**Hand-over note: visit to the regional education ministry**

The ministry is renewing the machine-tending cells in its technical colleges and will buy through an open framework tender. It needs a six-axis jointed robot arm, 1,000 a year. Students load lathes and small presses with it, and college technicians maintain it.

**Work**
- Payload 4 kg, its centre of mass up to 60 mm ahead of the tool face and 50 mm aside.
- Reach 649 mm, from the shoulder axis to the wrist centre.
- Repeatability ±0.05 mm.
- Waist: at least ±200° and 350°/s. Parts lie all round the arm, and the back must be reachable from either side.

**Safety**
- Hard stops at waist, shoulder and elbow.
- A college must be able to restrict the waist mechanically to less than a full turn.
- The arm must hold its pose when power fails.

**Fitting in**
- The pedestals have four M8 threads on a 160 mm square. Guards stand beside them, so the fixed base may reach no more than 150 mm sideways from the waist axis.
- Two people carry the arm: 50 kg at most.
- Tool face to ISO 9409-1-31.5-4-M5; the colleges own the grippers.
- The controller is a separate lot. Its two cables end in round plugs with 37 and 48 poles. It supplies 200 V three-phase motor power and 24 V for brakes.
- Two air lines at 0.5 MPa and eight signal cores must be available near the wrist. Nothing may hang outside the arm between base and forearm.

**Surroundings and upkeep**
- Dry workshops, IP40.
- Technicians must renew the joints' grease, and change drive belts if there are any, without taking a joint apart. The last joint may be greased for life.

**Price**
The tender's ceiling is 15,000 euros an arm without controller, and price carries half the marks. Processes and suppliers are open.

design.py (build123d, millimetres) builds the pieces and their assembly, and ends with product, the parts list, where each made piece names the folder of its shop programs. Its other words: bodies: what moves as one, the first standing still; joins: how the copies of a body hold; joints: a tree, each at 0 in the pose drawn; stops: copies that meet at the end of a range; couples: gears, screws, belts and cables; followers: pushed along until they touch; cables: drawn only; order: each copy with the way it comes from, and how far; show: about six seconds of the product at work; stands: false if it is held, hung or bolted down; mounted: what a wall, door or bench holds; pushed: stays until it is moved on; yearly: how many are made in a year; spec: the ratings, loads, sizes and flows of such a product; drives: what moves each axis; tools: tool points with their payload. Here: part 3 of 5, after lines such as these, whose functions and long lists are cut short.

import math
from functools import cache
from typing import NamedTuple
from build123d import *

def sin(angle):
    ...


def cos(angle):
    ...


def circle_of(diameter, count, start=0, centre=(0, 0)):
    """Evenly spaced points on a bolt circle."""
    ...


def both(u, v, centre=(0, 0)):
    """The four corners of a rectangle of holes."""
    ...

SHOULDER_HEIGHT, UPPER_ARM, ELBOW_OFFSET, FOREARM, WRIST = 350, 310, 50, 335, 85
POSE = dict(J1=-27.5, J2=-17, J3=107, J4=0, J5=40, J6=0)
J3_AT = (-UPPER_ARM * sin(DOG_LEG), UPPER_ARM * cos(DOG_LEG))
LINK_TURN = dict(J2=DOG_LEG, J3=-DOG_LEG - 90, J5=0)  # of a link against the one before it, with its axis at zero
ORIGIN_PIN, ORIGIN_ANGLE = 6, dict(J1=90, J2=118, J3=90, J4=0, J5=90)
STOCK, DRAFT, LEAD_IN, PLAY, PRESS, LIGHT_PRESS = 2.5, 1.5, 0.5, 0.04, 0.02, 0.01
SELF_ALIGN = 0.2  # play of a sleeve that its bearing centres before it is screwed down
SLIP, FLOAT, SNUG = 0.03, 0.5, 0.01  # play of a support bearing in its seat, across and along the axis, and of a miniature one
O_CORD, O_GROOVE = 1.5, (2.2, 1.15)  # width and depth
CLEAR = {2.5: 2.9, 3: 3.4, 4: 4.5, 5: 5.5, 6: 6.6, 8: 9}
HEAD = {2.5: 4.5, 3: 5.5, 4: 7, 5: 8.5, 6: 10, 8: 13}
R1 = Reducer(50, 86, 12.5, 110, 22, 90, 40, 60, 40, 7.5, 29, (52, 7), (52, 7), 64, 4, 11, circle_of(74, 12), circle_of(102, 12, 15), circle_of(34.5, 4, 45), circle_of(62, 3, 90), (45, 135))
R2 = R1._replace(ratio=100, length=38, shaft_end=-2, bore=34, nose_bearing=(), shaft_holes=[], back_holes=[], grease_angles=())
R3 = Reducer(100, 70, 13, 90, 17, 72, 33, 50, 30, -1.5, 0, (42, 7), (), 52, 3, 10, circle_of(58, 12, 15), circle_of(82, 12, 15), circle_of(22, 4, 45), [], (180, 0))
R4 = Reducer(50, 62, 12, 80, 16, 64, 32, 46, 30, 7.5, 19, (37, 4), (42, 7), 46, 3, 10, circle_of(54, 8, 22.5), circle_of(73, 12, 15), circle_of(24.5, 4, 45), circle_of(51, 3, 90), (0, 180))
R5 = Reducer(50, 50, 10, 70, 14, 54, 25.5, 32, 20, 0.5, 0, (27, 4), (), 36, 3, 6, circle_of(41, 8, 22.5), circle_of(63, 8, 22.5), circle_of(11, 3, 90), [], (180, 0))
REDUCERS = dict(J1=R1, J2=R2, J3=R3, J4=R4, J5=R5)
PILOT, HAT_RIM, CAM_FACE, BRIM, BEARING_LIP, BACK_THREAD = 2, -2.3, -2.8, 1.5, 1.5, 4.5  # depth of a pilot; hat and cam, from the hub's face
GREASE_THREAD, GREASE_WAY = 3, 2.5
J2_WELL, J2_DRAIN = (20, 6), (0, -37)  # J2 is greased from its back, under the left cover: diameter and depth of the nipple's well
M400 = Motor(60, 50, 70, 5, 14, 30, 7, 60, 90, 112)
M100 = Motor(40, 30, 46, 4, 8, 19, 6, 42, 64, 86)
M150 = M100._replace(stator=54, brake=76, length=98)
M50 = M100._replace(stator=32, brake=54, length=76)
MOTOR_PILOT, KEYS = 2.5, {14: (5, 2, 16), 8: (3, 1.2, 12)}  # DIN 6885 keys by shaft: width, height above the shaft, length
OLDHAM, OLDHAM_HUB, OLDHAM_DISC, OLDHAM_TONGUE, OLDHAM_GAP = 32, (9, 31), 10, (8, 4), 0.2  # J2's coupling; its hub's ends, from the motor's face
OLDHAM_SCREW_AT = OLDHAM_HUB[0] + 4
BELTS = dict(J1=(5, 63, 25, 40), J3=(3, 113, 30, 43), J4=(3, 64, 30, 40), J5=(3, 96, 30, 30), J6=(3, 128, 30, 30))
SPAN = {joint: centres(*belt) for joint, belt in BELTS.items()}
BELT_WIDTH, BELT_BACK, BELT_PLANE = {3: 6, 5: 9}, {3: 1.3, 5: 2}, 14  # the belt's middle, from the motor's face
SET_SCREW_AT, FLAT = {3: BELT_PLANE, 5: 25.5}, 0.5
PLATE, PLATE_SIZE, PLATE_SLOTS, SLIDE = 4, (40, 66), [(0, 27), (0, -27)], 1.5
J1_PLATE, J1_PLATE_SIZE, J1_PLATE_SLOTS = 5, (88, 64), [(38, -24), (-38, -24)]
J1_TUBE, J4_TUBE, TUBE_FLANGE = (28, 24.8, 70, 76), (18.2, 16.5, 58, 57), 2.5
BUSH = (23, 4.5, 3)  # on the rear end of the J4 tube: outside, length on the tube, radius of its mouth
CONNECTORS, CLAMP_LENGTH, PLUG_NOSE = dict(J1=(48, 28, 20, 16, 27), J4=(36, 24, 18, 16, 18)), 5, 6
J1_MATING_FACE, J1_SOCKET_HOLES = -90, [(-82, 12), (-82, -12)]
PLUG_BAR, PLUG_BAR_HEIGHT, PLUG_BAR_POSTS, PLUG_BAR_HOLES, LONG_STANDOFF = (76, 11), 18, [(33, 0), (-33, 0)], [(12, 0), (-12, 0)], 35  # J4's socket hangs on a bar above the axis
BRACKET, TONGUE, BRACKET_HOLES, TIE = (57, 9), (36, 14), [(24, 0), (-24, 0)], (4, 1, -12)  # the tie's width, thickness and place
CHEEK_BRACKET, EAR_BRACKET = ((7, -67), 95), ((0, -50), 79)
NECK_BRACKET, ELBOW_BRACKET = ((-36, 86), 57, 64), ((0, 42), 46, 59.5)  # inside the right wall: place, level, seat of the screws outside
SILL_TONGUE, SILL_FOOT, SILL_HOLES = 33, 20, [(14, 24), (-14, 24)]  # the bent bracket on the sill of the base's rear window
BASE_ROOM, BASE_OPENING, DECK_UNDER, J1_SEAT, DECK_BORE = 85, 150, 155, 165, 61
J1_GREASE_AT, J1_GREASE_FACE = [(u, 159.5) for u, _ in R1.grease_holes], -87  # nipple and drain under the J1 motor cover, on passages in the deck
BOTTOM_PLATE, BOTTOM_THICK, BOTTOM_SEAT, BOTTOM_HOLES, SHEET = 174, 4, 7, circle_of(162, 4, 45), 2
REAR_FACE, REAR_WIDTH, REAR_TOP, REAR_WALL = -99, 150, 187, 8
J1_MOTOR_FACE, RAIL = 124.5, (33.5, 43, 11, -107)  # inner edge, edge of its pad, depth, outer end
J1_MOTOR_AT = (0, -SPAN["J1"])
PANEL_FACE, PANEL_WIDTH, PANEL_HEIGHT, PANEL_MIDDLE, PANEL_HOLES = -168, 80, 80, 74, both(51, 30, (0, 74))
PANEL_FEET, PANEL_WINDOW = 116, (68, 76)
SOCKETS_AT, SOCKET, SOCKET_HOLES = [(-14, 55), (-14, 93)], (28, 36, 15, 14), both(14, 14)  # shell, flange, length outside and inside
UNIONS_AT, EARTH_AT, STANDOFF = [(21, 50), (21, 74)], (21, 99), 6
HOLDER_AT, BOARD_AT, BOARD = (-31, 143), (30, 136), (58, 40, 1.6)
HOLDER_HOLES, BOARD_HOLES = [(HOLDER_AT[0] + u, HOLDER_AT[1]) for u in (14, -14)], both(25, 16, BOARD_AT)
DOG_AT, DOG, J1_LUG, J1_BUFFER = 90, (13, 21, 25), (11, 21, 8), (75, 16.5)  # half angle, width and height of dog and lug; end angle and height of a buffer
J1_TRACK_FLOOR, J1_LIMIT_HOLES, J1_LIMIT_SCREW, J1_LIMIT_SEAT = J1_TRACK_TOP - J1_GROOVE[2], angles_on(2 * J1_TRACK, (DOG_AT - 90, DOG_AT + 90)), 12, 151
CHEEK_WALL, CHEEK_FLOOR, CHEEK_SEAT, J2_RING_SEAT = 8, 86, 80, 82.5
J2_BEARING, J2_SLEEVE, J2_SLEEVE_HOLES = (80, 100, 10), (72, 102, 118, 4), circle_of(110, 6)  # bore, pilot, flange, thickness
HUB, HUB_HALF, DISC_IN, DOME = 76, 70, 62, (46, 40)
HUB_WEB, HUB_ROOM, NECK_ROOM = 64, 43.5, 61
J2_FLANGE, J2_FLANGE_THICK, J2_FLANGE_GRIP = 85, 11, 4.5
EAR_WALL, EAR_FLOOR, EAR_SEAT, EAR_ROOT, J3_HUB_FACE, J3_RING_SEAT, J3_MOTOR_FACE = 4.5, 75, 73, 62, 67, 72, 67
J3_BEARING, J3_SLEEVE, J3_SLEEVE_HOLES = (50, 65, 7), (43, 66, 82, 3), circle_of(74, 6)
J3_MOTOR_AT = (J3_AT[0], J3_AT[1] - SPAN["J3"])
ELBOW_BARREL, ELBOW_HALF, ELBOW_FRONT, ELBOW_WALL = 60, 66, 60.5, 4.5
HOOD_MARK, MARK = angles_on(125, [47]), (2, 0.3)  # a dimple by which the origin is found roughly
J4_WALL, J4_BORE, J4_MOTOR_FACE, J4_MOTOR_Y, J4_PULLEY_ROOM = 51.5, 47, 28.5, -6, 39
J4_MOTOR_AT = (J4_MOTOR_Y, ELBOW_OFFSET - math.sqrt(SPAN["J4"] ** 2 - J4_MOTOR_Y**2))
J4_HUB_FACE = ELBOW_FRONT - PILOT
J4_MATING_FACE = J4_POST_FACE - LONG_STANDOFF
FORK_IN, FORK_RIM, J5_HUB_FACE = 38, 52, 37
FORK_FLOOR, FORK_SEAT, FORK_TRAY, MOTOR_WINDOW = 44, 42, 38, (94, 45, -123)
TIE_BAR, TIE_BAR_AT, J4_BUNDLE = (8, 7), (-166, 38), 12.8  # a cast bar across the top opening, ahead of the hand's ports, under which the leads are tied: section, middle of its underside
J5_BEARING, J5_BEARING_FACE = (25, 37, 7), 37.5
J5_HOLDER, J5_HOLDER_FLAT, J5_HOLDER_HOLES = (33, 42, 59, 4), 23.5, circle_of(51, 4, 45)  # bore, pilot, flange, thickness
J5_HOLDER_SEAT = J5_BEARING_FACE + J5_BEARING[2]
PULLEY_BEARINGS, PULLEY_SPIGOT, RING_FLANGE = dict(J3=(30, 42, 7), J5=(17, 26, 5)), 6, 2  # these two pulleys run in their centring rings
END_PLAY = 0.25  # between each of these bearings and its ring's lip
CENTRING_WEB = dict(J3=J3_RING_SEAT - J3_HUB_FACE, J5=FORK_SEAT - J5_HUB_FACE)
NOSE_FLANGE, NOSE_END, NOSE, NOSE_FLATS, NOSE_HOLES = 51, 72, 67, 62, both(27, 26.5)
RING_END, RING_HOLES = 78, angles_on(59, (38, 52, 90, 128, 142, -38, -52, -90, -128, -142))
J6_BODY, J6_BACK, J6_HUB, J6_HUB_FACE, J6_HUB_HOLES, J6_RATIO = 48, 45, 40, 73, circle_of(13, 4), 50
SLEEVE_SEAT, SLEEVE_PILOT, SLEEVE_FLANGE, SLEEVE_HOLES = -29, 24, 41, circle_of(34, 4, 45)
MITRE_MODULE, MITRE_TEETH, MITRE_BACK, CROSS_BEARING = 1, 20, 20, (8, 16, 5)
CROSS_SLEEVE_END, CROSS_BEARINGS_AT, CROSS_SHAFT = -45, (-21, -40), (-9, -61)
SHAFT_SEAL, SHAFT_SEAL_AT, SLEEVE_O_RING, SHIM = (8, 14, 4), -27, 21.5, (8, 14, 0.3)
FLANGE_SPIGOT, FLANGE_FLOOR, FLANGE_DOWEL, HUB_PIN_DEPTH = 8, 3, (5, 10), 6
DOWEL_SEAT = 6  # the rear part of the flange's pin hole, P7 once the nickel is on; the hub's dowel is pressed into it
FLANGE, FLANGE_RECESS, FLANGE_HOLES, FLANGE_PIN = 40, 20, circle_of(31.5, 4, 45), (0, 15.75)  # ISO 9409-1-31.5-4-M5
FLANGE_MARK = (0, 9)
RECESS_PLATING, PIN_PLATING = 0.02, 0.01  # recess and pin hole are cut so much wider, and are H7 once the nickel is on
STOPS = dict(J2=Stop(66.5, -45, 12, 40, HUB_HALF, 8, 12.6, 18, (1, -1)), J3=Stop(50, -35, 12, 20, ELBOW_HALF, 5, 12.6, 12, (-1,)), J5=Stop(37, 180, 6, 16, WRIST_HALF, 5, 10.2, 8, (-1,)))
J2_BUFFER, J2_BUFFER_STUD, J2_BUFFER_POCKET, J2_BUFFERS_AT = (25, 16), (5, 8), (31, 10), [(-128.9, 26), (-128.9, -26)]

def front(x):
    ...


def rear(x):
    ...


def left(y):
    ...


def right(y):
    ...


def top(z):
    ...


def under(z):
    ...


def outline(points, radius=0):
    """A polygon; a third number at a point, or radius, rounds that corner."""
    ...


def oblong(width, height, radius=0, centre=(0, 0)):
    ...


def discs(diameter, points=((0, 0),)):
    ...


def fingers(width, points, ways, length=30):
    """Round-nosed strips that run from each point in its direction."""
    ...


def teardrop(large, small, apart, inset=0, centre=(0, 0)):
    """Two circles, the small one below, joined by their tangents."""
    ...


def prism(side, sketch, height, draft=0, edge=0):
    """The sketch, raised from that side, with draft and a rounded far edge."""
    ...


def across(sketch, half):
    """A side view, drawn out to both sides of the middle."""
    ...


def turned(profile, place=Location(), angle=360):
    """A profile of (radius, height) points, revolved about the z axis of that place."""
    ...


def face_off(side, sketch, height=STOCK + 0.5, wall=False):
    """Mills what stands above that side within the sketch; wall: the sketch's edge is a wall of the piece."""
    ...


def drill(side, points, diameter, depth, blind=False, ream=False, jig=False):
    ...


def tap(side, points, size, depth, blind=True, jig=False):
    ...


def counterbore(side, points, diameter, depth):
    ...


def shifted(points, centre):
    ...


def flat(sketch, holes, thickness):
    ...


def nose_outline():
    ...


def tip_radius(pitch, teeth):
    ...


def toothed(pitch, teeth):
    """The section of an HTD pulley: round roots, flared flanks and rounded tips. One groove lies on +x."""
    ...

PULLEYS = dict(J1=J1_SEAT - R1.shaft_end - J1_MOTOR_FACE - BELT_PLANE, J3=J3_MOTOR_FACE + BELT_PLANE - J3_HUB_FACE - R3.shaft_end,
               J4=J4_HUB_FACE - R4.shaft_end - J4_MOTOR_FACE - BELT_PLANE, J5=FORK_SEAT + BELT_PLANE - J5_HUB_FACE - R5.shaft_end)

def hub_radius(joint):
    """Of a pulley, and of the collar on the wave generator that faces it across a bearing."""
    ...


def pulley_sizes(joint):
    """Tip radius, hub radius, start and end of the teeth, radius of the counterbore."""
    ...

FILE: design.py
def centring_ring_profile(joint):
    """The pulley's bearing floats up to its lip, which takes the wave generator's outward thrust; the reducer's back cover takes the inward."""
    unit, seat, lip, end = REDUCERS[joint], PULLEY_BEARINGS[joint][1] / 2, RING_FLANGE - BEARING_LIP + END_PLAY, -CENTRING_WEB[joint] - PILOT
    flange, spigot = unit.hub / 2 - 1, (unit.recess - PLAY) / 2
    return ([(flange, RING_FLANGE), (flange, 0), (spigot, 0), (spigot, end + LEAD_IN), (spigot - LEAD_IN, end)],
            [(seat - 1.5, RING_FLANGE), (seat - 1.5, lip), (seat, lip), (seat, end + 0.3), (seat + 0.3, end)])


def j5_holder_profile():
    """The bearing is pressed in up to the flange. The holder comes off with it and lays the screws of the cross shaft's sleeve bare."""
    (inside, pilot, flange, thick), seat, end = J5_HOLDER, (J5_BEARING[1] - PRESS) / 2, -J5_BEARING[2]
    pilot = (pilot - SELF_ALIGN) / 2
    return [(flange / 2, thick), (flange / 2, 0), (pilot, 0), (pilot, end + LEAD_IN), (pilot - LEAD_IN, end)], [(inside / 2, thick), (inside / 2, 0), (seat, 0), (seat, end + 0.3), (seat + 0.3, end)]

def sleeve_profile(sleeve, bearing, seat, face):
    """A hollow journal: flange on the fork's seat, pilot, shoulder, bearing seat; its bore is flared for the harness."""
    inside, pilot, flange, thick = sleeve
    journal, pilot, step, end = (bearing[0] + PRESS) / 2, (pilot - SELF_ALIGN) / 2, face - seat, face - seat - bearing[2]
    return ([(flange / 2, thick), (flange / 2, 0), (pilot, 0), (pilot, step + 2.5), (pilot - LEAD_IN, step + 2), (journal + 2, step + 2), (journal + 2, step), (journal, step), (journal, end + LEAD_IN), (journal - LEAD_IN, end)],
            [(inside / 2 + 3, thick), (inside / 2, thick - 3), (inside / 2, end + 1.5), (inside / 2 + 1.5, end)])


def tube_profile(tube):
    outside, inside, flange, length = tube
    taper = length * sin(0.55)
    return ([(flange / 2, TUBE_FLANGE), (flange / 2 - 0.1, 0), (outside / 2, 0), (outside / 2 - taper, -length)],
            [(inside / 2 + 2, TUBE_FLANGE), (inside / 2, TUBE_FLANGE - 2), (inside / 2 - taper, -length)])


def j4_tube_profile():
    outside, inside, flange, length = J4_TUBE
    return ([(flange / 2, TUBE_FLANGE), (flange / 2, 0), (outside / 2, 0), (outside / 2, 0.3 - length), (outside / 2 - 0.3, -length)],
            [(inside / 2, TUBE_FLANGE), (inside / 2, -length)])


def j2_flange_profile():
    """The motor's face presses an O-ring into the recess round its pilot."""
    spigot, end = (R2.recess - PLAY) / 2, HUB_WEB - HUB_HALF - PILOT
    pilot, recess, floor = M400.pilot / 2, M400.pilot / 2 + O_GROOVE[0], J2_FLANGE_THICK - O_GROOVE[1]
    return ([(J2_FLANGE / 2, J2_FLANGE_THICK), (J2_FLANGE / 2, 0), (spigot, 0), (spigot, end + LEAD_IN), (spigot - LEAD_IN, end)],
            [(recess, J2_FLANGE_THICK), (recess, floor), (pilot + 0.2, floor), (pilot, floor - 0.2), (pilot, end)])


def cross_sleeve_profile():
    """z runs toward the J6 pulley, from the seat in the wrist."""
    z = lambda y: SLEEVE_SEAT - y
    journal, pilot, seat, width = (J5_BEARING[0] - SLIP) / 2, (SLEEVE_PILOT - PLAY) / 2, (CROSS_BEARING[1] + SNUG) / 2, CROSS_BEARING[2]
    inner, outer, end, step = z(CROSS_BEARINGS_AT[0]), z(CROSS_BEARINGS_AT[1]), z(CROSS_SLEEVE_END), z(FLOAT - J5_BEARING_FACE)
    seal, behind_seal = SHAFT_SEAL[1] / 2, z(SHAFT_SEAL_AT) + SHAFT_SEAL[2]
    return ([(journal - LEAD_IN, end), (journal, end - LEAD_IN), (journal, step), (journal + 1.5, step), (journal + 1.5, 4), (SLEEVE_FLANGE / 2, 4), (SLEEVE_FLANGE / 2, 0), (pilot, 0), (pilot, inner + LEAD_IN), (pilot - LEAD_IN, inner)],
            [(seat + 0.3, end), (seat, end - 0.3), (seat, outer), (seal, outer), (seal - 1, outer - 1), (seal - 1, behind_seal), (seal, behind_seal), (seal, inner + width), (seat, inner + width), (seat, inner + 0.3), (seat + 0.3, inner)])


def tool_flange_profile():
    """z from the reducer's hub."""
    face, r, recess = WRIST - J6_HUB_FACE, (FLANGE - 0.02) / 2, (FLANGE_RECESS + RECESS_PLATING) / 2
    return ([(r - LEAD_IN, face), (r, face - LEAD_IN), (r, 0), ((FLANGE_SPIGOT - PLAY) / 2, 0), ((FLANGE_SPIGOT - PLAY) / 2, 0.3 - PILOT), ((FLANGE_SPIGOT - PLAY) / 2 - 0.3, -PILOT)],
            [(recess + LEAD_IN, face), (recess, face - LEAD_IN), (recess, FLANGE_FLOOR), (0, FLANGE_FLOOR), (0, -PILOT)])


def ring_of(profile):
    return turned(profile[0] + profile[1][::-1])


def flanged(profile, face, holes, size):
    with BuildPart() as p:
        add(ring_of(profile))
        drill(top(face), holes, CLEAR[size], face)
    return p.part


@cache
def make_j3_centring_ring():
    return flanged(centring_ring_profile("J3"), RING_FLANGE, R3.hub_holes + R3.grease_holes, 3)


@cache
def make_j5_centring_ring():
    return flanged(centring_ring_profile("J5"), RING_FLANGE, R5.hub_holes + R5.grease_holes, 3)


@cache
def make_j5_bearing_holder():
    thick = J5_HOLDER[3]
    with BuildPart() as p:
        add(ring_of(j5_holder_profile()))
        face_off(top(-0.2), oblong(11, 50, 5.1, (J5_HOLDER_FLAT + 5.5, 0)), thick + 0.2, wall=True)
        drill(top(thick), J5_HOLDER_HOLES, CLEAR[3], thick)
    return p.part


@cache
def make_j2_sleeve():
    return flanged(sleeve_profile(J2_SLEEVE, J2_BEARING, CHEEK_SEAT, HUB_HALF), J2_SLEEVE[3], J2_SLEEVE_HOLES, 4)


@cache
def make_j3_sleeve():
    return flanged(sleeve_profile(J3_SLEEVE, J3_BEARING, EAR_SEAT, ELBOW_HALF), J3_SLEEVE[3], J3_SLEEVE_HOLES, 3)


SLEEVE_GROOVE = (SLEEVE_PILOT / 2 - O_GROOVE[1], -5, O_GROOVE[0])  # radius, start, width


@cache
def make_cross_shaft_sleeve():
    radius, start, width = SLEEVE_GROOVE
    with BuildPart() as p:
        add(flanged(cross_sleeve_profile(), 4, SLEEVE_HOLES, 3))
        add(prism(top(start), discs(SLEEVE_FLANGE) - discs(2 * radius), width), mode=Mode.SUBTRACT)
    return p.part


@cache
def make_j1_cable_tube():
    return flanged(tube_profile(J1_TUBE), TUBE_FLANGE, R1.back_holes, 3)


@cache
def make_j4_cable_tube():
    """Thin-walled, for the widest bore; the leads leave it through a rounded mouth."""
    outside, (mouth, end) = j4_tube_profile()
    return flanged((outside, [(*mouth, TUBE_FLANGE), end]), TUBE_FLANGE, R4.back_holes, 3)


J2_GROOVE = (R2.recess / 2 - O_GROOVE[1], -4.2, O_GROOVE[0])  # radius, start, width


@cache
def make_j2_motor_flange():
    face, (radius, start, width) = top(J2_FLANGE_THICK), J2_GROOVE
    with BuildPart() as p:
        add(ring_of(j2_flange_profile()))
        add(prism(top(start), discs(R2.hub) - discs(2 * radius), width), mode=Mode.SUBTRACT)
        counterbore(face, R2.hub_holes, 7.6, J2_FLANGE_THICK - J2_FLANGE_GRIP)
        drill(top(J2_FLANGE_GRIP), R2.hub_holes, CLEAR[4], J2_FLANGE_GRIP)
        tap(face, circle_of(M400.circle, 4, 45), M400.screw, J2_FLANGE_THICK, blind=False)
    return p.part


@cache
def make_tool_flange():
    face = top(WRIST - J6_HUB_FACE)
    with BuildPart() as p:
        add(ring_of(tool_flange_profile()))
        tap(face, FLANGE_HOLES, 5, 8)
        drill(face, [FLANGE_PIN], FLANGE_DOWEL[0] + PIN_PLATING, face.level - DOWEL_SEAT, ream=True)
        drill(face, [FLANGE_PIN], FLANGE_DOWEL[0] - LIGHT_PRESS, face.level, ream=True)  # the dowel's seat
        drill(left(FLANGE / 2), [FLANGE_MARK], *MARK, blind=True, jig=True)
        drill(top(FLANGE_FLOOR), J6_HUB_HOLES, CLEAR[3], FLANGE_FLOOR)
    return p.part


CLIP_GROOVE = (3, -CROSS_BEARINGS_AT[1] + CROSS_BEARING[2], 0.75)  # radius, start, width: DIN 6799 6
CROSS_JOURNAL, CROSS_ENDS, CROSS_COLLAR = CROSS_BEARING[0] + LIGHT_PRESS / 2, CROSS_BEARING[0] - PLAY / 2, 10  # k5 in the bearings, a slip fit in gear and pulley
CROSS_FLATS = [(-CROSS_SHAFT[0], MITRE_BACK - 1), (FORK_SEAT + 4.5, -CROSS_SHAFT[1])]


def cross_shaft_profile(journal=CROSS_JOURNAL, ends=CROSS_ENDS):
    """z runs from the wrist centre toward the pulley."""
    r, start, end, collar, step = ends / 2, -CROSS_SHAFT[0], -CROSS_SHAFT[1], -CROSS_BEARINGS_AT[0], CLIP_GROOVE[1] + CLIP_GROOVE[2] / 2
    seat = [(r, step), (journal / 2, step)] * (journal != ends) + [(journal / 2, collar)]
    return [(r - 0.3, end), (r, end - 0.3), *seat, (CROSS_COLLAR / 2, collar), (CROSS_COLLAR / 2, MITRE_BACK), (r, MITRE_BACK), (r, start + 0.3), (r - 0.3, start)], [(0, end), (0, start)]


@cache
def make_cross_shaft():
    radius, start, width = CLIP_GROOVE
    with BuildPart() as p:
        add(ring_of(cross_shaft_profile()))
        add(prism(top(start), discs(12) - discs(2 * radius), width), mode=Mode.SUBTRACT)
        for (a, b), (before, after) in zip(CROSS_FLATS, ((8, 0), (0, 8))):
            face_off(front(CROSS_BEARING[0] / 2 - FLAT), oblong(16, b - a + before + after, 3.1, (0, (a + b - before + after) / 2)), FLAT + 0.2, wall=True)
    return p.part


def slots(points, along):
    with BuildSketch() as s, Locations(*points):
        SlotCenterToCenter(2 * SLIDE, CLEAR[4], rotation=along)
    return s.sketch


def motor_holes(motor):
    return circle_of(motor.circle, 4 if motor is M400 else 2, 45)


def motor_plate(motor, size, thickness, slot_points, along, corner):
    with BuildPart() as p:
        add(flat(oblong(*size, corner), discs(motor.pilot + 0.3) + slots(slot_points, along), thickness))
        tap(top(thickness), motor_holes(motor), motor.screw, thickness, blind=False, jig=True)
    return p.part


@cache
def make_motor_plate():
    return motor_plate(M100, PLATE_SIZE, PLATE, PLATE_SLOTS, 0, 7.5)


@cache
def make_j1_motor_plate():
    return motor_plate(M400, J1_PLATE_SIZE, J1_PLATE, J1_PLATE_SLOTS, 90, 3)


@cache
def make_bottom_plate():
    return flat(discs(BOTTOM_PLATE), discs(CLEAR[4], BOTTOM_HOLES), BOTTOM_THICK)


def panel_holes():
    socket_screws = [p for at in SOCKETS_AT for p in shifted(SOCKET_HOLES, at)]
    return discs(SOCKET[0] + 0.5, SOCKETS_AT) + discs(CLEAR[3], socket_screws) + discs(10.4, UNIONS_AT) + discs(CLEAR[4], [EARTH_AT])


@cache
def make_connector_panel():
    feet, leg, t = PANEL_FEET / 2, PANEL_WIDTH / 2, SHEET
    half = [(PANEL_FACE, leg, 2 * t), (REAR_FACE - t, leg, t), (REAR_FACE - t, feet), (REAR_FACE, feet), (REAR_FACE, leg - t, 2 * t), (PANEL_FACE + t, leg - t, t)]
    with BuildPart() as p:
        add(prism(top(PANEL_MIDDLE - PANEL_HEIGHT / 2), outline(half + [(p[0], -p[1], *p[2:]) for p in half[::-1]]), PANEL_HEIGHT))
        add(prism(front(PANEL_FACE), panel_holes(), t), mode=Mode.SUBTRACT)
        add(prism(rear(REAR_FACE), discs(CLEAR[4] + 0.5, PANEL_HOLES), t), mode=Mode.SUBTRACT)
    return p.part


def bracket_outline():
    (length, width), (a, reach), (tie, _, at) = BRACKET, TONGUE, TIE
    half = [(length / 2, width / 2, 3), (length / 2, -width / 2, 3), (a / 2 + 2, -width / 2, 1), (a / 2 + 2, at + tie / 2 + 0.5), (a / 2, at + tie / 2 + 0.5), (a / 2, at - tie / 2 - 0.5), (a / 2 + 2, at - tie / 2 - 0.5),
            (a / 2 + 2, -width / 2 - reach, 2)]
    return outline(half + [(-p[0], *p[1:]) for p in half[::-1]])


@cache
def make_harness_bracket():
    return flat(bracket_outline(), discs(CLEAR[3], BRACKET_HOLES), SHEET)


@cache
def make_tapped_bracket():
    with BuildPart() as p:
        extrude(bracket_outline(), amount=SHEET, dir=(0, 0, 1))
        tap(top(SHEET), BRACKET_HOLES, 3, SHEET, blind=False, jig=True)
    return p.part


SILL_END, SILL_WIDTH = REAR_FACE + 22, 40


@cache
def make_sill_bracket():
    """It carries the socket of the J1 connector"""
    t, end = SHEET, SILL_END
    section = [(REAR_FACE, SILL_FOOT), (REAR_FACE, SILL_TONGUE, t), (end, SILL_TONGUE), (end, SILL_TONGUE + t), (REAR_FACE - t, SILL_TONGUE + t, 2 * t), (REAR_FACE - t, SILL_FOOT)]
    with BuildPart() as p:
        add(across(outline(section), SILL_WIDTH / 2))
        add(prism(top(SILL_TONGUE), discs(CLEAR[3], J1_SOCKET_HOLES), t), mode=Mode.SUBTRACT)
        add(prism(rear(REAR_FACE), discs(CLEAR[3], SILL_HOLES), t), mode=Mode.SUBTRACT)
    return p.part


@cache
def make_connector_bar():
    return flat(oblong(*PLUG_BAR, 3), discs(CLEAR[4], PLUG_BAR_POSTS) + discs(CLEAR[3], PLUG_BAR_HOLES), SHEET)


BOARD_MOUNTS = both(25, 16)


@cache
def make_encoder_board():
    return flat(oblong(*BOARD[:2], 2), discs(3.2, BOARD_MOUNTS), BOARD[2])


# Bought units. A reducer's z axis points out of its hub's face, a motor's along its shaft.
RUN = 0.05


def holes_in(side, points, diameter, depth):
    add(prism(side, discs(diameter, points), -depth), mode=Mode.SUBTRACT)


def band(inside, outside, low, high):
    return turned([(inside / 2, low), (outside / 2, low), (outside / 2, high), (inside / 2, high)])


def roller_path(unit):
    return -(unit.hub_length + unit.seat) / 2, unit.ring_length / 7


def rear_bearings(joint):
    """Where each rear input bearing starts; J2 has no front one, and two here."""
    unit = REDUCERS[joint]
    return [BEARING_LIP - unit.length + k * (unit.bearing[1] + 2) for k in range(1 + (joint == "J2"))]


@cache
def rigid_spline(joint):
    """The toothed ring, one with the inner race of the crossed-roller bearing. Grease goes in at the cam and comes back outside the hat."""
    u = REDUCERS[joint]
    r, (middle, roller), end, mouth = (u.hub - PLAY) / 2, roller_path(u), 2 - u.seat, [(u.recess / 2, -PILOT)]
    if u.nose_bearing:
        seat, lip, tip = u.nose_bearing[0] / 2, u.nose_bearing[1] - PILOT, u.nose_bearing[1] - PILOT + BEARING_LIP
        mouth = [(seat, -PILOT), (seat, lip), (seat - 2, lip), (seat - 2, tip), (u.recess / 2 - LEAD_IN, tip), (u.recess / 2, tip - LEAD_IN)]
    with BuildPart() as p:
        add(turned([(u.recess / 2, 0), (r - LEAD_IN, 0), (r, -LEAD_IN), (r, middle + roller), (r - roller, middle), (r, middle - roller), (r, end), (u.spline / 2, end), (u.spline / 2, -PILOT), *mouth]))
        holes_in(top(0), u.hub_holes, u.screw, u.thread)
        if u.grease_holes:
            holes_in(top(0), u.grease_holes[:1], GREASE_WAY, PILOT)
            add(prism(top(-1), fingers(GREASE_WAY, u.grease_holes[:1], [u.grease_angles[0] + 180], 5), -GREASE_WAY), mode=Mode.SUBTRACT)
            holes_in(top(0), u.grease_holes[1:], GREASE_WAY, u.seat)
    return p.part


@cache
def output_bearing(joint):
    """Outer race and crossed rollers."""
    u = REDUCERS[joint]
    r, (middle, roller), face, end = (u.hub - PLAY) / 2 + RUN, roller_path(u), -u.hub_length, BRIM - u.seat
    with BuildPart() as p:
        add(turned([(r + 1.8, face), (u.ring / 2 - PLAY / 2 - LEAD_IN, face), (u.ring / 2 - PLAY / 2, face - LEAD_IN), (u.ring / 2 - PLAY / 2, end), (r, end), (r, middle - roller), (r - roller, middle), (r, middle + roller), (r, face - 2.5), (r + 1.8, face - 2.5)]))
        holes_in(top(face), u.ring_holes, CLEAR[u.screw], u.ring_length)
    return p.part


@cache
def lip_seal(joint):
    u = REDUCERS[joint]
    r, face = (u.hub - PLAY) / 2, -u.hub_length
    return turned([(r + RUN + 1.8, face), (r + RUN + 1.8, face - 2.5), (r + 1, face - 2.5), (r + 1, face - 1), (r, face - 2), (r, face - 1.2), (r + 0.6, face)])


@cache
def flexspline(joint):
    """The thin hat, with the back cover on its brim; the cover's boss holds the rear input bearing against a lip."""
    u = REDUCERS[joint]
    r, seat, brim, back, hole = u.spline / 2 - RUN, u.bearing[0] / 2, BRIM - u.seat, (u.back - PLAY) / 2, u.bore / 2 * bool(u.back_holes)
    floor, boss = rear_bearings(joint)[0], rear_bearings(joint)[-1] + u.bearing[1] + 0.5
    with BuildPart() as p:
        add(turned([(r, HAT_RIM), (r, brim), (u.ring / 2 - PLAY / 2, brim), (u.ring / 2 - PLAY / 2, LEAD_IN - u.seat), (u.ring / 2 - PLAY / 2 - LEAD_IN, -u.seat), (back, -u.seat), (back, LEAD_IN - u.length),
                    (back - LEAD_IN, -u.length), (hole, -u.length), (hole, floor), (seat, floor), (seat, boss), (r - 2, boss), (r - 2, brim), (r - 0.8, brim), (r - 0.8, HAT_RIM)]))
        holes_in(top(brim), u.ring_holes, CLEAR[u.screw], BRIM)
        if u.back_holes:
            holes_in(under(-u.length), u.back_holes, 3, BACK_THREAD)
        if joint == "J2":
            add(band(0, J2_WELL[0] + 5, floor, J2_WELL[1] + 4 - u.length))
            holes_in(under(-u.length), [(0, 0)], *J2_WELL)
            holes_in(under(-u.length), [(0, 0), J2_DRAIN], GREASE_THREAD, J2_WELL[1] + 4)
    return p.part


def keyway(shaft, grow=0):
    width, height, _ = KEYS[shaft]
    return oblong(width, width + grow, 0, (shaft / 2 + height + 3 * grow - width / 2, 0))


def tongue(turn, grow=0):
    """Of the Oldham coupling; grown, its slot."""
    return Rot(0, 0, turn) * oblong(2 * OLDHAM, OLDHAM_TONGUE[0] + grow) & discs(OLDHAM + 10 * grow)


@cache
def wave_generator(joint):
    """Shaft, cam and its thin bearing; a collar at each end meets an input bearing."""
    u = REDUCERS[joint]
    r, cam, last, tail = (u.shaft - PLAY) / 2, u.spline / 2 - 0.8 - 2 * RUN, CAM_FACE - u.spline / 6, rear_bearings(joint)[0] + 0.5
    shoulder, nose = rear_bearings(joint)[-1] + u.bearing[1] + RUN, hub_radius(joint) if joint in PULLEY_BEARINGS else r
    collar = [(r, -PILOT - RUN), (r + 1, -PILOT - RUN), (r + 1, CAM_FACE)] if u.nose_bearing else [(nose, CAM_FACE)]
    with BuildPart() as p:
        add(turned([(u.bore / 2, u.shaft_end), (nose - 0.3, u.shaft_end), (nose, u.shaft_end - 0.3), *collar, (cam, CAM_FACE), (cam, last), (r + 1, last), (r + 1, shoulder), (r, shoulder), (r, tail), (u.bore / 2, tail)]))
        if u.shaft_holes:
            holes_in(top(u.shaft_end), u.shaft_holes, 3, 10)
        if joint in PULLEY_BEARINGS:
            holes_in(top(u.shaft_end), [(0, 0)], PULLEY_SPIGOT, PILOT + 0.5)
        if joint == "J2":
            floor = HUB_HALF - HUB_WEB + J2_FLANGE_THICK - OLDHAM_HUB[1] - OLDHAM_DISC - 2 * OLDHAM_GAP
            add([band(0, u.bore, floor - 3, floor), prism(top(floor), tongue(90), OLDHAM_TONGUE[1])])
            holes_in(under(floor - 3), [(0, 0)], 8, 2.4)
    return p.part


@cache
def coupling_hub():
    """Keyed and screwed to the J2 motor's shaft; z from the motor's face."""
    with BuildPart() as p:
        add(band(0, OLDHAM, *OLDHAM_HUB))
        add(prism(top(OLDHAM_HUB[1]), tongue(0), OLDHAM_TONGUE[1]))
        add(prism(top(0), discs(M400.shaft) + keyway(M400.shaft, PLAY), M400.shaft_length), mode=Mode.SUBTRACT)
        holes_in(rear(-OLDHAM / 2), [(0, OLDHAM_SCREW_AT)], 4, OLDHAM / 2 - 4)
    return p.part


@cache
def coupling_disc():
    """It slides on the tongues of hub and wave generator, so that each runs true in its own bearings."""
    low = OLDHAM_HUB[1] + OLDHAM_GAP
    with BuildPart() as p:
        add(band(0, OLDHAM, low, low + OLDHAM_DISC))
        add([prism(top(low), tongue(0, PLAY), OLDHAM_TONGUE[1]), prism(top(low + OLDHAM_DISC), tongue(90, PLAY), -OLDHAM_TONGUE[1])], mode=Mode.SUBTRACT)
    return p.part


@cache
def input_bearing(joint, nose=False):
    u = REDUCERS[joint]
    outside, width = u.nose_bearing if nose else u.bearing
    return band(u.shaft + PLAY, outside, 0, width)


@cache
def j6_housing():
    """A size 11 cup-type unit; z from the wrist centre."""
    hub, body = J6_HUB / 2 + RUN, (J6_BODY - PLAY) / 2
    with BuildPart() as p:
        add(prism(top(NOSE_END), nose_outline(), RING_END - NOSE_END))
        add(turned([(0, J6_BACK - 12), (11, J6_BACK - 12), (11, J6_BACK), (body - LEAD_IN, J6_BACK), (body, J6_BACK + LEAD_IN), (body, NOSE_END), (23, RING_END), (23, RING_END + 1.5), (0, RING_END + 1.5)]))
        add(turned([(0, J6_BACK - 12), (CROSS_COLLAR / 2 + RUN, J6_BACK - 12), (CROSS_COLLAR / 2 + RUN, J6_BACK + 3), (15, J6_BACK + 3), (15, J6_HUB_FACE - 9), (hub, J6_HUB_FACE - 9), (hub, J6_HUB_FACE - 6), (hub + 1.5, J6_HUB_FACE - 4.5), (hub, J6_HUB_FACE - 3),
                    (hub, J6_HUB_FACE), (hub + 0.3, J6_HUB_FACE), (hub + 0.3, RING_END + 1.5), (0, RING_END + 1.5)]), mode=Mode.SUBTRACT)
        add(prism(top(RING_END - 3), fingers(6.2, RING_HOLES, [math.degrees(math.atan2(v, u)) for u, v in RING_HOLES], 8), 3), mode=Mode.SUBTRACT)
        holes_in(top(RING_END - 3), RING_HOLES, CLEAR[3], 3)
    return p.part


@cache
def j6_flexspline():
    hub, face = J6_HUB / 2, J6_HUB_FACE
    with BuildPart() as p:
        add(turned([(0, face - PILOT - 0.5), (FLANGE_SPIGOT / 2, face - PILOT - 0.5), (FLANGE_SPIGOT / 2, face - 0.3), (FLANGE_SPIGOT / 2 + 0.3, face), (hub, face), (hub, face - 3), (hub + 1.5, face - 4.5), (hub, face - 6), (hub, face - 8.5),
                    (15 - RUN, face - 8.5), (15 - RUN, J6_BACK + 4), (14.3, J6_BACK + 4), (14.3, face - 8.5), (0, face - 8.5)]))
        holes_in(top(face), J6_HUB_HOLES, 3, 7.5)
        holes_in(top(face), [FLANGE_PIN], FLANGE_DOWEL[0], HUB_PIN_DEPTH)
    return p.part


@cache
def j6_wave_generator():
    """The mitre gear stops on its shoulder, with a shim that is chosen for the backlash."""
    collar, shoulder = CROSS_COLLAR / 2, MITRE_BACK + SHIM[2]
    with BuildPart() as p:
        add(turned([(0, -CROSS_SHAFT[0]), (4, -CROSS_SHAFT[0]), (4, shoulder), (collar, shoulder), (collar, J6_BACK + 3.1), (7, J6_BACK + 3.1), (7, J6_BACK + 4), (14.3 - RUN, J6_BACK + 4), (14.3 - RUN, J6_BACK + 10), (0, J6_BACK + 10)]))
        add(prism(front(4 - FLAT), oblong(10, 2 * (MITRE_BACK - 1)), 1), mode=Mode.SUBTRACT)
    return p.part


def motor_section(m):
    """A square with its corners cut back for the screws."""
    reach = m.circle - HEAD[m.screw] - 0.8
    return oblong(m.frame, m.frame) & Rot(0, 0, 45) * oblong(reach, reach)


@cache
def stator(m):
    journal, air = m.shaft / 2 + RUN, m.frame / 4 + 0.4
    with BuildPart() as p:
        add(prism(under(0), oblong(m.frame, m.frame) & discs(m.frame * 4 / 3), m.flange))
        add(prism(under(-m.flange), motor_section(m), m.stator - m.flange))
        add(band(0, m.pilot - PLAY, 0, MOTOR_PILOT))
        add(turned([(0, MOTOR_PILOT), (journal, MOTOR_PILOT), (journal, -m.flange), (air, -m.flange), (air, 4 - m.stator), (journal, 4 - m.stator), (journal, -m.stator), (0, -m.stator)]), mode=Mode.SUBTRACT)
        holes_in(top(0), motor_holes(m), CLEAR[m.screw], m.flange)
    return p.part


@cache
def rotor(m):
    """Shaft, magnets, brake disc and encoder disc."""
    r, magnet, disc = m.shaft / 2, m.frame / 4, m.frame / 3
    with BuildPart() as p:
        add(turned([(0, m.shaft_length), (r - 0.3, m.shaft_length), (r, m.shaft_length - 0.3), (r, -m.flange - 0.1), (magnet, -m.flange - 0.1), (magnet, 4.1 - m.stator), (r, 4.1 - m.stator), (r, -m.stator - 2), (disc, -m.stator - 2),
                    (disc, -m.stator - 5), (r, -m.stator - 5), (r, -m.brake - 1), (2, -m.brake - 1), (2, -m.brake - 8), (6, -m.brake - 8), (6, -m.brake - 9), (0, -m.brake - 9)]))
        add(prism(top(m.shaft_length - 1), keyway(m.shaft), -KEYS[m.shaft][2]))
    return p.part


def motor_sockets(m):
    """Where the power lead and the encoder lead leave, toward +y, each from its keyed plug."""
    return [(u * m.frame, m.frame / 2 - 1, -m.brake - 6) for u in (0.2, -0.2)]


@cache
def brake(m):
    """Spring-applied, released by 24 V; it carries the keyed power plug."""
    x, y, z = motor_sockets(m)[0]
    with BuildPart() as p:
        add(prism(under(-m.stator), motor_section(m), m.brake - m.stator))
        add(turned([(0, -m.stator), (m.frame / 3 + 0.5, -m.stator), (m.frame / 3 + 0.5, -m.stator - 5.2), (m.shaft / 2 + 0.5, -m.stator - 5.2), (m.shaft / 2 + 0.5, -m.brake), (0, -m.brake)]), mode=Mode.SUBTRACT)
        add(prism(under(-m.brake), oblong(9, 9, 1, (x, y - 4.5)), 11))
    return p.part


@cache
def encoder(m):
    """Absolute, battery-backed, with its keyed plug."""
    x, y, z = motor_sockets(m)[1]
    half = m.frame / 2 - 10.5
    with BuildPart() as p:
        add(prism(under(-m.brake), discs(m.frame * 0.72) & oblong(m.frame, m.frame, 0, (0, half - m.frame / 2)), m.length - m.brake, edge=2))
        add(prism(under(-m.brake), oblong(9, 16, 1, (x, y - 8)), 11))
        add(band(0, 15.5, -m.brake - 11, -m.brake), mode=Mode.SUBTRACT)
    return p.part


def pulley_hub(pitch):
    return {3: 18, 5: 26}[pitch]


@cache
def motor_pulley(pitch, on_motor=True):
    """A timing pulley with a set screw; z from the motor's face. A motor's is keyed and flanged; the cross shaft's is bare, so that its belt slides on."""
    belt, motor = (BELTS["J1"], M400) if pitch == 5 else (BELTS["J5"], M100)
    half, flange, at = BELT_WIDTH[pitch] / 2 + 0.5, 2 * tip_radius(pitch, belt[2]) + 5, SET_SCREW_AT[pitch]
    with BuildPart() as p:
        add(prism(top(BELT_PLANE - half), toothed(pitch, belt[2]), 2 * half))
        add(band(0, pulley_hub(pitch), *((4.5, BELT_PLANE - half) if pitch == 3 else (BELT_PLANE + half, at + 4))))
        if on_motor:
            add([band(0, flange, BELT_PLANE + a, BELT_PLANE + a + 1) for a in (half, -half - 1)])
            add(prism(top(0), keyway(motor.shaft, PLAY), 40), mode=Mode.SUBTRACT)
        add(band(0, motor.shaft, 0, 40), mode=Mode.SUBTRACT)
        holes_in(rear(-15) if on_motor else front(15), [(0, at)], 3, 13)
    return p.part


@cache
def belt(joint):
    """The reducer is at the origin, the motor below it on -y. Glass-corded, its teeth left off"""
    pitch, _, small, large = BELTS[joint]
    radii = (tip_radius(pitch, large), tip_radius(pitch, small), SPAN[joint])
    return prism(top(-BELT_WIDTH[pitch] / 2), teardrop(*radii, -BELT_BACK[pitch]) - teardrop(*radii), BELT_WIDTH[pitch])


@cache
def mitre_gear():
    """Straight teeth; the apex is the origin."""
    m, r, face = MITRE_MODULE, MITRE_MODULE * MITRE_TEETH / 2, 0.68
    heel = Plane(origin=(r, 0, r), x_dir=(0, 1, 0), z_dir=(1, 0, 1))
    virtual, involute = r / cos(45), lambda a: math.tan(a) - a
    gap = lambda h: (virtual + h) * ((math.pi * m / 2 + 0.1) / 2 / virtual - involute(math.radians(20)) + involute(math.acos(min(virtual * cos(20) / (virtual + h), 1))))
    flank_at = [(gap(h), -h) for h in (-1.25 * m, -0.5 * m, 0, 0.5 * m, 1.2 * m)]
    section = heel * outline(flank_at + [(-u, v) for u, v in flank_at[::-1]])
    tip, root = (r + m * cos(45), r - m * cos(45)), (r - 2 * m * cos(45), r + 2 * m * cos(45))
    with BuildPart() as space:
        loft([scale(section, f, about=(0, 0, 0), mode=Mode.PRIVATE) for f in (face - 0.1, 1.05)], ruled=True)
    with BuildPart() as p:
        add(turned([(4, face * root[1]), (face * root[0], face * root[1]), (face * tip[0], face * tip[1]), tip, root, (8, root[1] + 0.5), (8, MITRE_BACK), (4.3, MITRE_BACK), (4, MITRE_BACK - 0.3)]))
        with PolarLocations(0, MITRE_TEETH):
            add(space.part, mode=Mode.SUBTRACT)
        holes_in(front(8), [(0, MITRE_BACK - 4)], 3, 6)
    return p.part


@cache
def bearing_ring(sizes, outer):
    """A support bearing's balls are drawn as a ridge on its inner ring"""
    (inside, outside, width), support = sizes, sizes != CROSS_BEARING
    split, ball = inside + (outside - inside) * 0.325, (outside - inside) / 6
    seat, path, edge = ((outside - SLIP * (support and sizes != J5_BEARING)) / 2, (split + RUN) / 2, -0.3) if outer else (inside / 2, split / 2, 0.3)
    ridge = [(path, width / 2 - ball), (path + ball / 2, width / 2), (path, width / 2 + ball)] * support
    return turned([(seat + edge, 0), (path, 0), *ridge, (path, width), (seat + edge, width), (seat, width - 0.3), (seat, 0.3)])


def hex_socket(across_flats, face, depth):
    with BuildSketch() as s:
        RegularPolygon(across_flats / 2, 6, major_radius=False)
    add(prism(top(face), s.sketch, -depth), mode=Mode.SUBTRACT)


@cache
def screw(kind):
    """By its standard's name, such as ISO4762 M4x12."""
    standard, size = kind.split(" M")
    d, length = map(float, size.split("x"))
    r, head = d / 2, HEAD[d] / 2
    shank = [(0, -length), (0.76 * r, -length), (r, 0.12 * d - length)]
    top_of, profile = {"ISO4762": (d, [(r, 0), (head, 0), (head, 0.9 * d), (0.9 * head, d)]), "ISO7380": (0.55 * d, [(r, 0), (0.95 * d, 0), (0.95 * d, 0.22 * d, 0.2 * d), (0.45 * d, 0.55 * d)]),
                       "ISO4026": (0, [(r, 0)])}[standard]
    with BuildPart() as p:
        add(turned(shank + profile + [(0, top_of)]))
        hex_socket({"ISO4762": 0.8, "ISO4026": 0.5}.get(standard, 0.63) * d, top_of, 0.5 * d)
    return p.part


@cache
def nut(size, across_flats, height):
    with BuildPart() as p:
        with BuildSketch():
            RegularPolygon(across_flats / 2, 6, major_radius=False)
            Circle(size / 2, mode=Mode.SUBTRACT)
        extrude(amount=height)
    return p.part


@cache
def cable_tie(height):
    """Drawn tight round a bracket's tongue and the leads on it."""
    (width, thick, at), half = TIE, TONGUE[0] / 2
    inside = outline([(half, 0), (half, SHEET), (half + 1.5, SHEET + 0.5), (half + 1.5, SHEET + height, 1.5), (-half - 1.5, SHEET + height, 1.5), (-half - 1.5, SHEET + 0.5), (-half, SHEET), (-half, 0)])
    return prism(left(at - width / 2), oblong(2 * (half + 1.5 + thick), SHEET + height + 2 * thick, 2, (0, (SHEET + height) / 2)) + oblong(5, 5, 0.5, (half + 4, SHEET + 1)) - inside, width)


@cache
def bar_tie():
    """Drawn tight round the forearm's cast bar and the leads under it."""
    (width, thick, _), (x, z), (across_bar, high) = TIE, TIE_BAR_AT, TIE_BAR
    half = J4_BUNDLE / 2
    loop = lambda grow: outline([(x + across_bar / 2 + grow, z + high + grow, 1 + grow), (x - across_bar / 2 - grow, z + high + grow, 1 + grow),
                                 *[(x + way * (half + 1 + grow), z - J4_BUNDLE - grow, 4 + grow) for way in (-1, 1)]])
    return across(loop(thick) + oblong(5, 5, 0.5, (x + half + 2, z)) - loop(0), width / 2)


def connector_shell(joint, inset=0):
    """Its section; the cut corner keys it."""
    (a, b), c = (size / 2 - inset for size in CONNECTORS[joint][:2]), 4
    return outline([(a, b - c), (a - c, b), (-a, b, 2), (-a, -b, 2), (a, -b, 2)]) if inset else oblong(2 * a, 2 * b, 3)

def socket_threads(joint):
    """The face and places of the two screws that hold a connector's socket."""
    if joint == "J1":
        return right(-CONNECTORS[joint][1] / 2), [(y, x - J1_MATING_FACE) for x, y in J1_SOCKET_HOLES]
    return under(0), shifted(PLUG_BAR_HOLES, (0, PLUG_BAR_HEIGHT))


@cache
def harness_socket(joint):
    """The half on the leads that go on up the arm; z runs from its mating face to the clamp that grips them. Its contacts are left off"""
    width, height, length, _, clamp = CONNECTORS[joint]
    with BuildPart() as p:
        add([prism(top(0), connector_shell(joint), length), band(clamp - 4, clamp, length, length + CLAMP_LENGTH)])
        if joint == "J4":
            add(prism(top(0), oblong(width, PLUG_BAR_HEIGHT + 4, 3, (0, PLUG_BAR_HEIGHT / 2 + 2)), 5))
        add(prism(top(0), connector_shell(joint, 5), PLUG_NOSE), mode=Mode.SUBTRACT)
        holes_in(*socket_threads(joint), 3, 4.8)
    return p.part


@cache
def harness_plug(joint):
    """It is latched in the socket, and pulled out by its two grips."""
    width, height, _, length, _ = CONNECTORS[joint]
    with BuildPart() as p:
        add([prism(under(0), connector_shell(joint), length), prism(top(0), connector_shell(joint, 5 + RUN), PLUG_NOSE)])
        add(prism(under(-length / 2), oblong(width + 3, height / 2, 1), length / 4))
    return p.part


@cache
def tube_bush():
    """It is pushed onto the J4 tube, and gives the leads a round mouth; z from the tube's end."""
    (outside, length, mouth), tube, inside = BUSH, J4_TUBE[0] / 2 - 0.04, J4_TUBE[1] / 2
    return turned([(tube, length), (outside / 2, length), (outside / 2, -mouth - 0.2), (inside, -mouth - 0.2, mouth), (inside, 0), (tube, 0)])


@cache
def j2_buffer():
    return band(0, J2_BUFFER[0], 0, J2_BUFFER[1]) + band(0, J2_BUFFER_STUD[0], -J2_BUFFER_STUD[1], 0)


@cache
def stop_pin(joint):
    """Ground to m6; its outer end, at z = 0, is tapped for a puller."""
    r, length = STOPS[joint].pin / 2 + 0.007, STOPS[joint].length
    return turned([(0, -length), (r - 0.8, -length), (r, 1 - length), (r, -0.5), (r - 0.5, 0), (3, 0), (3, -10), (0, -10)])


DOWEL = (5, 12)


@cache
def dowel(sizes):
    r, length = sizes[0] / 2, sizes[1]
    return turned([(0, 0), (r - 0.5, 0), (r, 0.5), (r, length - 0.5), (r - 0.5, length), (0, length)])


@cache
def o_ring(inside):
    return Solid.make_torus((inside + O_CORD) / 2, O_CORD / 2)


@cache
def shaft_seal():
    """Its lip looks toward the gears, at z = 0."""
    r, case, width = CROSS_JOURNAL / 2, SHAFT_SEAL[1] / 2, SHAFT_SEAL[2]
    return turned([(case, 0), (case, width), (r + 0.5, width), (r, 1.2), (r, 0.8), (r + 1, 0.5), (r + 1.3, width - 1), (case - 1, width - 1), (case - 1, 0)])


@cache
def grease_nipple(sizes):
    thread, length, across_flats, hexagon, height = sizes
    with BuildPart() as p:
        add(nut(0.4 * thread, across_flats, hexagon))
        add(turned([(0.2 * thread, -length), (thread / 2, -length), (thread / 2, 0), (0.4 * thread, 0), (0.4 * thread, 0.58 * height), (0.55 * thread, 0.75 * height), (thread / 3, height), (0.2 * thread, height)]))
    return p.part


@cache
def origin_plug():
    return turned([(0, -5), (ORIGIN_PIN / 2 - 0.3, -5), (ORIGIN_PIN / 2 + 0.1, -4), (ORIGIN_PIN / 2 + 0.1, 0), (1.5, 0), (1.5, 5), (0, 5)])


@cache
def e_clip():
    return band(2 * CLIP_GROOVE[0], 12, 0, 0.7) - prism(top(0), oblong(8, 5, 0, (4, 0)), 1)


@cache
def panel_socket(pin, *rings):
    """Round, keyed, with a tapped flange behind the panel; z = 0 is the flange's front. Rings: how many pins stand round the middle one."""
    shell, flange, outside, inside = SOCKET
    with BuildPart() as p:
        add(prism(under(0), oblong(flange, flange, 3), 4))
        add(band(0, shell, -inside, outside + SHEET))
        add(prism(top(outside + SHEET), discs(shell - 3) - oblong(3, 4, 0, (0, shell / 2 - 2)), -11), mode=Mode.SUBTRACT)
        add(prism(top(outside + SHEET - 11), discs(pin, [(0, 0), *[at for k, count in enumerate(rings, 1) for at in circle_of(6 * k, count)]]), 7))
        holes_in(top(0), SOCKET_HOLES, 3, 4)
    return p.part


@cache
def fitting(thread, length, across_flats, body, passage):
    """A push-in fitting or socket with a hexagon; its thread points to -z."""
    with BuildPart() as p:
        add(nut(passage, across_flats, 4))
        add([band(passage, across_flats - 1, 4, body), band(passage, thread, -length, 0)])
    return p.part


@cache
def hand_socket():
    """Its keyed mouth lies flush with the spot face under the forearm."""
    _, length, _, body, mouth = HAND_SOCKET
    with BuildPart() as p:
        add(fitting(*HAND_SOCKET))
        add(band(0, mouth, 6 - length, body))
        add(prism(top(-length), oblong(1, 1.4, 0, (0, mouth / 2)), 6))
        holes_in(under(6 - length), [(0, 0), *circle_of(3.2, 7)], 0.6, 4)
    return p.part


@cache
def standoff(size, length):
    """Male at z = 0, female at its far end."""
    return nut(size, HEAD[size], length) + band(0, size, -6, max(0.5, length - 8))


CELL, CELL_PITCH, HOLDER_FLOOR = (14.3, 50.3), 15.5, 6


@cache
def battery_holder():
    cells = [(0, k * CELL_PITCH) for k in (-1, 0, 1)]
    with BuildPart() as p:
        add(prism(top(0), oblong(CELL[1] + 6, 3 * CELL_PITCH + 1.5, 1.5), HOLDER_FLOOR + CELL[0] / 2 + 3))
        add(prism(front(-CELL[1] / 2 - 0.2), discs(CELL[0] + 0.3, [(v, HOLDER_FLOOR + CELL[0] / 2) for _, v in cells]), CELL[1] + 0.4), mode=Mode.SUBTRACT)
        holes_in(top(20), shifted(HOLDER_HOLES, (-HOLDER_AT[0], -HOLDER_AT[1])), 6.5, 18)
        holes_in(top(2), shifted(HOLDER_HOLES, (-HOLDER_AT[0], -HOLDER_AT[1])), CLEAR[3], 2)
    return p.part


@cache
def cell():
    return turned([(0, 0), (CELL[0] / 2, 0, 0.5), (CELL[0] / 2, 49.1, 0.5), (2.55, 49.1), (2.55, CELL[1]), (0, CELL[1])])


BASE = Rot(0, 0, -90)
SHOULDER = BASE * Rot(0, 0, POSE["J1"]) * Pos(0, 0, SHOULDER_HEIGHT)
ARM = SHOULDER * Rot(0, POSE["J2"] + LINK_TURN["J2"], 0)
EARS = ARM * Pos(J3_AT[0], 0, J3_AT[1])
ELBOW = EARS * Rot(0, POSE["J3"] + LINK_TURN["J3"], 0)
FORE = ELBOW * Pos(FOREARM, 0, ELBOW_OFFSET) * Rot(POSE["J4"], 0, 0)
HAND = FORE * Rot(0, POSE["J5"], 0)
FLIP = Rot(180, 0, 0)

# Each reducer: the frame of its hub, the frame of its ring, and the links that carry them
HUB_AT = dict(J1=BASE * under(J1_SEAT).place(), J2=ARM * right(HUB_HALF).place(), J3=EARS * left(J3_HUB_FACE).place(),
              J4=ELBOW * rear(J4_HUB_FACE).place((0, ELBOW_OFFSET)), J5=FORE * left(J5_HUB_FACE).place())
RING_AT = dict(J1=SHOULDER * under(J1_SEAT - SHOULDER_HEIGHT).place(), J2=SHOULDER * right(HUB_HALF).place(), J3=ELBOW * left(J3_HUB_FACE).place(),
               J4=FORE * rear(J4_HUB_FACE - FOREARM).place(), J5=HAND * left(J5_HUB_FACE).place())
HUB_ON = dict(J1="base", J2="upper arm", J3="upper arm", J4="elbow", J5="forearm")
RING_ON = dict(J1="shoulder", J2="shoulder", J3="elbow", J4="forearm", J5="wrist")
INPUT_AT = {j: HUB_AT[j] * Pos(0, 0, REDUCERS[j].shaft_end) for j in PULLEYS}
J6_AT, CROSS_AT = HAND * front(0).place(), HAND * right(0).place()
J6_INPUT_AT = J6_AT * Rot(0, 0, 180 / MITRE_TEETH)

# Each motor: its kind, its frame, its link
MOTORS = dict(J1=(M400, BASE * top(J1_MOTOR_FACE).place(J1_MOTOR_AT), "base"), J2=(M400, ARM * left(HUB_WEB - J2_FLANGE_THICK).place(turn=90), "upper arm"),
              J3=(M150, ARM * left(J3_MOTOR_FACE).place(J3_MOTOR_AT), "upper arm"), J4=(M100, ELBOW * front(J4_MOTOR_FACE).place(J4_MOTOR_AT), "elbow"),
              J5=(M100, FORE * left(FORK_SEAT).place((-SPAN["J5"], 0), 180), "forearm"), J6=(M50, FORE * right(-FORK_SEAT).place((-SPAN["J6"], 0)), "forearm"))
MOTOR_AT = {j: m[1] for j, m in MOTORS.items()}
PLATE_AT = {**{j: MOTOR_AT[j] for j in ("J5", "J6")}, **{j: MOTOR_AT[j] * Rot(0, 0, 90) * Pos(0, 0, PLATE) * FLIP for j in ("J3", "J4")}}
J2_INPUT_AT = MOTOR_AT["J2"] * Pos(0, 0, HUB_HALF - HUB_WEB + J2_FLANGE_THICK) * FLIP
CROSS_PULLEY_AT = CROSS_AT * Pos(0, 0, FORK_SEAT)
J2_SLEEVE_AT, J3_SLEEVE_AT = SHOULDER * right(-CHEEK_SEAT).place(), EARS * right(-EAR_SEAT).place()
J2_FLANGE_AT, CROSS_SLEEVE_AT = ARM * right(HUB_WEB).place(), HAND * right(SLEEVE_SEAT).place()
TUBE_AT = {j: RING_AT[j] * Pos(0, 0, -REDUCERS[j].length) * Rot(0, 180, 0) for j in ("J1", "J4")}
HOLDER_FRAME, BOARD_FRAME = BASE * rear(REAR_FACE).place(HOLDER_AT), BASE * rear(REAR_FACE - STANDOFF).place(BOARD_AT)
BRACKET_AT = [frame * right(-level).place(at) for frame, (at, level) in ((SHOULDER, CHEEK_BRACKET), (EARS, EAR_BRACKET))]
TAPPED_BRACKET_AT = [frame * left(-level).place(at, 180) for frame, (at, level, _) in ((ARM, NECK_BRACKET), (ELBOW, ELBOW_BRACKET))]
J5_HOLDER_AT = FORE * right(-J5_HOLDER_SEAT).place()
STOP_FRAMES = dict(J2=(SHOULDER, ARM), J3=(EARS, ELBOW), J5=(FORE, HAND))  # of the pin and of the groove
HUB_GRIP = dict(J1=J1_SEAT - DECK_UNDER, J4=J4_HUB_FACE - J4_WALL, **{j: web + RING_FLANGE for j, web in CENTRING_WEB.items()})
J1_CONNECTOR_HEIGHT = SILL_TONGUE + SHEET + CONNECTORS["J1"][1] / 2
CONNECTOR_AT = dict(J1=BASE * front(J1_MATING_FACE).place((0, J1_CONNECTOR_HEIGHT)), J4=ELBOW * front(J4_MATING_FACE).place((0, ELBOW_OFFSET)))
PLUG_BAR_AT, DOG_FRAME = CONNECTOR_AT["J4"] * Pos(0, PLUG_BAR_HEIGHT, -SHEET), BASE * Rot(0, 0, DOG_AT) * Pos(0, 0, J1_TRACK_FLOOR)
ARM_COVERS, SIDE_COVERS = [EARS, EARS * Rot(0, 0, 180)], [FORE, FORE * FLIP]
RIGHT_CHEEK = SHOULDER * Rot(0, 0, 180)


def point(frame, *p):
    return [round(v, 4) for v in (frame * Pos(*p)).position]


def way(frame, *d):
    return [round(v, 6) for v in (frame * Pos(*d)).position - frame.position]


def belt_place(joint):
    """In the belt's plane, over the driven pulley, with -y toward the motor."""
    motor, axis = Vector(point(MOTOR_AT[joint], 0, 0, BELT_PLANE)), Vector(way(MOTOR_AT[joint], 0, 0, 1))
    driven = (HUB_AT.get(joint) or CROSS_AT).position
    driven += axis * (motor - driven).dot(axis)
    return Plane(driven, x_dir=(driven - motor).cross(axis), z_dir=axis).location


def on(frame, side, points):
    return [frame * p for p in side.places(points)]


def above(frame, z, points):
    return on(frame, top(z), points)


def set_screw(frame, z, seat, length, turn=0):
    return [frame * Rot(0, 0, turn) * front(seat + length).place((0, z))]


# Fasteners by group: the standard part, the body that it moves with, and its places
SCREWS = {
    "J1 hub": ("ISO4762 M4x20", "base", above(HUB_AT["J1"], HUB_GRIP["J1"], R1.hub_holes)),
    "J2 hub": ("ISO4762 M4x20", "upper arm", above(J2_FLANGE_AT, J2_FLANGE_GRIP, R2.hub_holes)),
    "J3 hub": ("ISO4762 M3x16", "upper arm", above(HUB_AT["J3"], HUB_GRIP["J3"], R3.hub_holes)),
    "J4 hub": ("ISO4762 M3x16", "elbow", above(HUB_AT["J4"], HUB_GRIP["J4"], R4.hub_holes)),
    "J5 hub": ("ISO4762 M3x12", "forearm", above(HUB_AT["J5"], HUB_GRIP["J5"], R5.hub_holes)),
    "J1 drain": ("ISO4762 M8x8", "base", on(BASE, right(J1_GREASE_FACE), J1_GREASE_AT[1:])),
    "J2 drain": ("ISO4026 M3x4", "shoulder", on(RING_AT["J2"], under(-R2.length), [J2_DRAIN])),
    **{f"{j} drain": ("ISO7380 M3x6", HUB_ON[j], above(HUB_AT[j], HUB_GRIP[j], REDUCERS[j].grease_holes[1:])) for j in ("J3", "J4", "J5")},
    "J5 stop": ("ISO4762 M6x16", "forearm", on(FORE, right(-STOPS["J5"].seat), [STOPS["J5"].at])),
    "J1 ring": ("ISO4762 M4x30", "shoulder", above(RING_AT["J1"], -R1.hub_length, R1.ring_holes)),
    "J2 ring": ("ISO4762 M4x30", "shoulder", on(RING_AT["J2"], under(-R2.seat), R2.ring_holes)),
    "J3 ring": ("ISO4762 M3x25", "elbow", above(RING_AT["J3"], -R3.hub_length, R3.ring_holes)),
    "J4 ring": ("ISO4762 M3x25", "forearm", above(RING_AT["J4"], -R4.hub_length, R4.ring_holes)),
    "J5 ring": ("ISO4762 M3x20", "wrist", above(RING_AT["J5"], -R5.hub_length, R5.ring_holes)),
    "J6 ring": ("ISO4762 M3x10", "wrist", above(J6_AT, RING_END - 3, RING_HOLES)),
    "tool flange": ("ISO4762 M3x10", "flange", above(J6_AT, J6_HUB_FACE + FLANGE_FLOOR, J6_HUB_HOLES)),
    **{f"{j} pulley": (f"ISO4762 M3x{length}", f"{j} input", above(INPUT_AT[j], pulley_sizes(j)[2] + 1, REDUCERS[j].shaft_holes))
       for j, length in dict(J1=20, J3=20, J4=12, J5=25).items()},
    **{f"{j} motor": ({"J1": "ISO4762 M5x12", "J2": "ISO4762 M5x14"}.get(j, "ISO4762 M4x10"), link, on(MOTOR_AT[j], under(-m.flange), motor_holes(m))) for j, (m, _, link) in MOTORS.items()},
    "J1 washer": ("ISO7089 M4", "base", above(MOTOR_AT["J1"], J1_PLATE, J1_PLATE_SLOTS)),
    "J1 plate": ("ISO4762 M4x12", "base", above(MOTOR_AT["J1"], J1_PLATE + 0.8, J1_PLATE_SLOTS)),
    **{f"{j} washer": ("ISO7089 M4", MOTORS[j][2], on(PLATE_AT[j], under(0) if j == "J3" else top(PLATE), PLATE_SLOTS)) for j in sorted(PLATE_AT)},
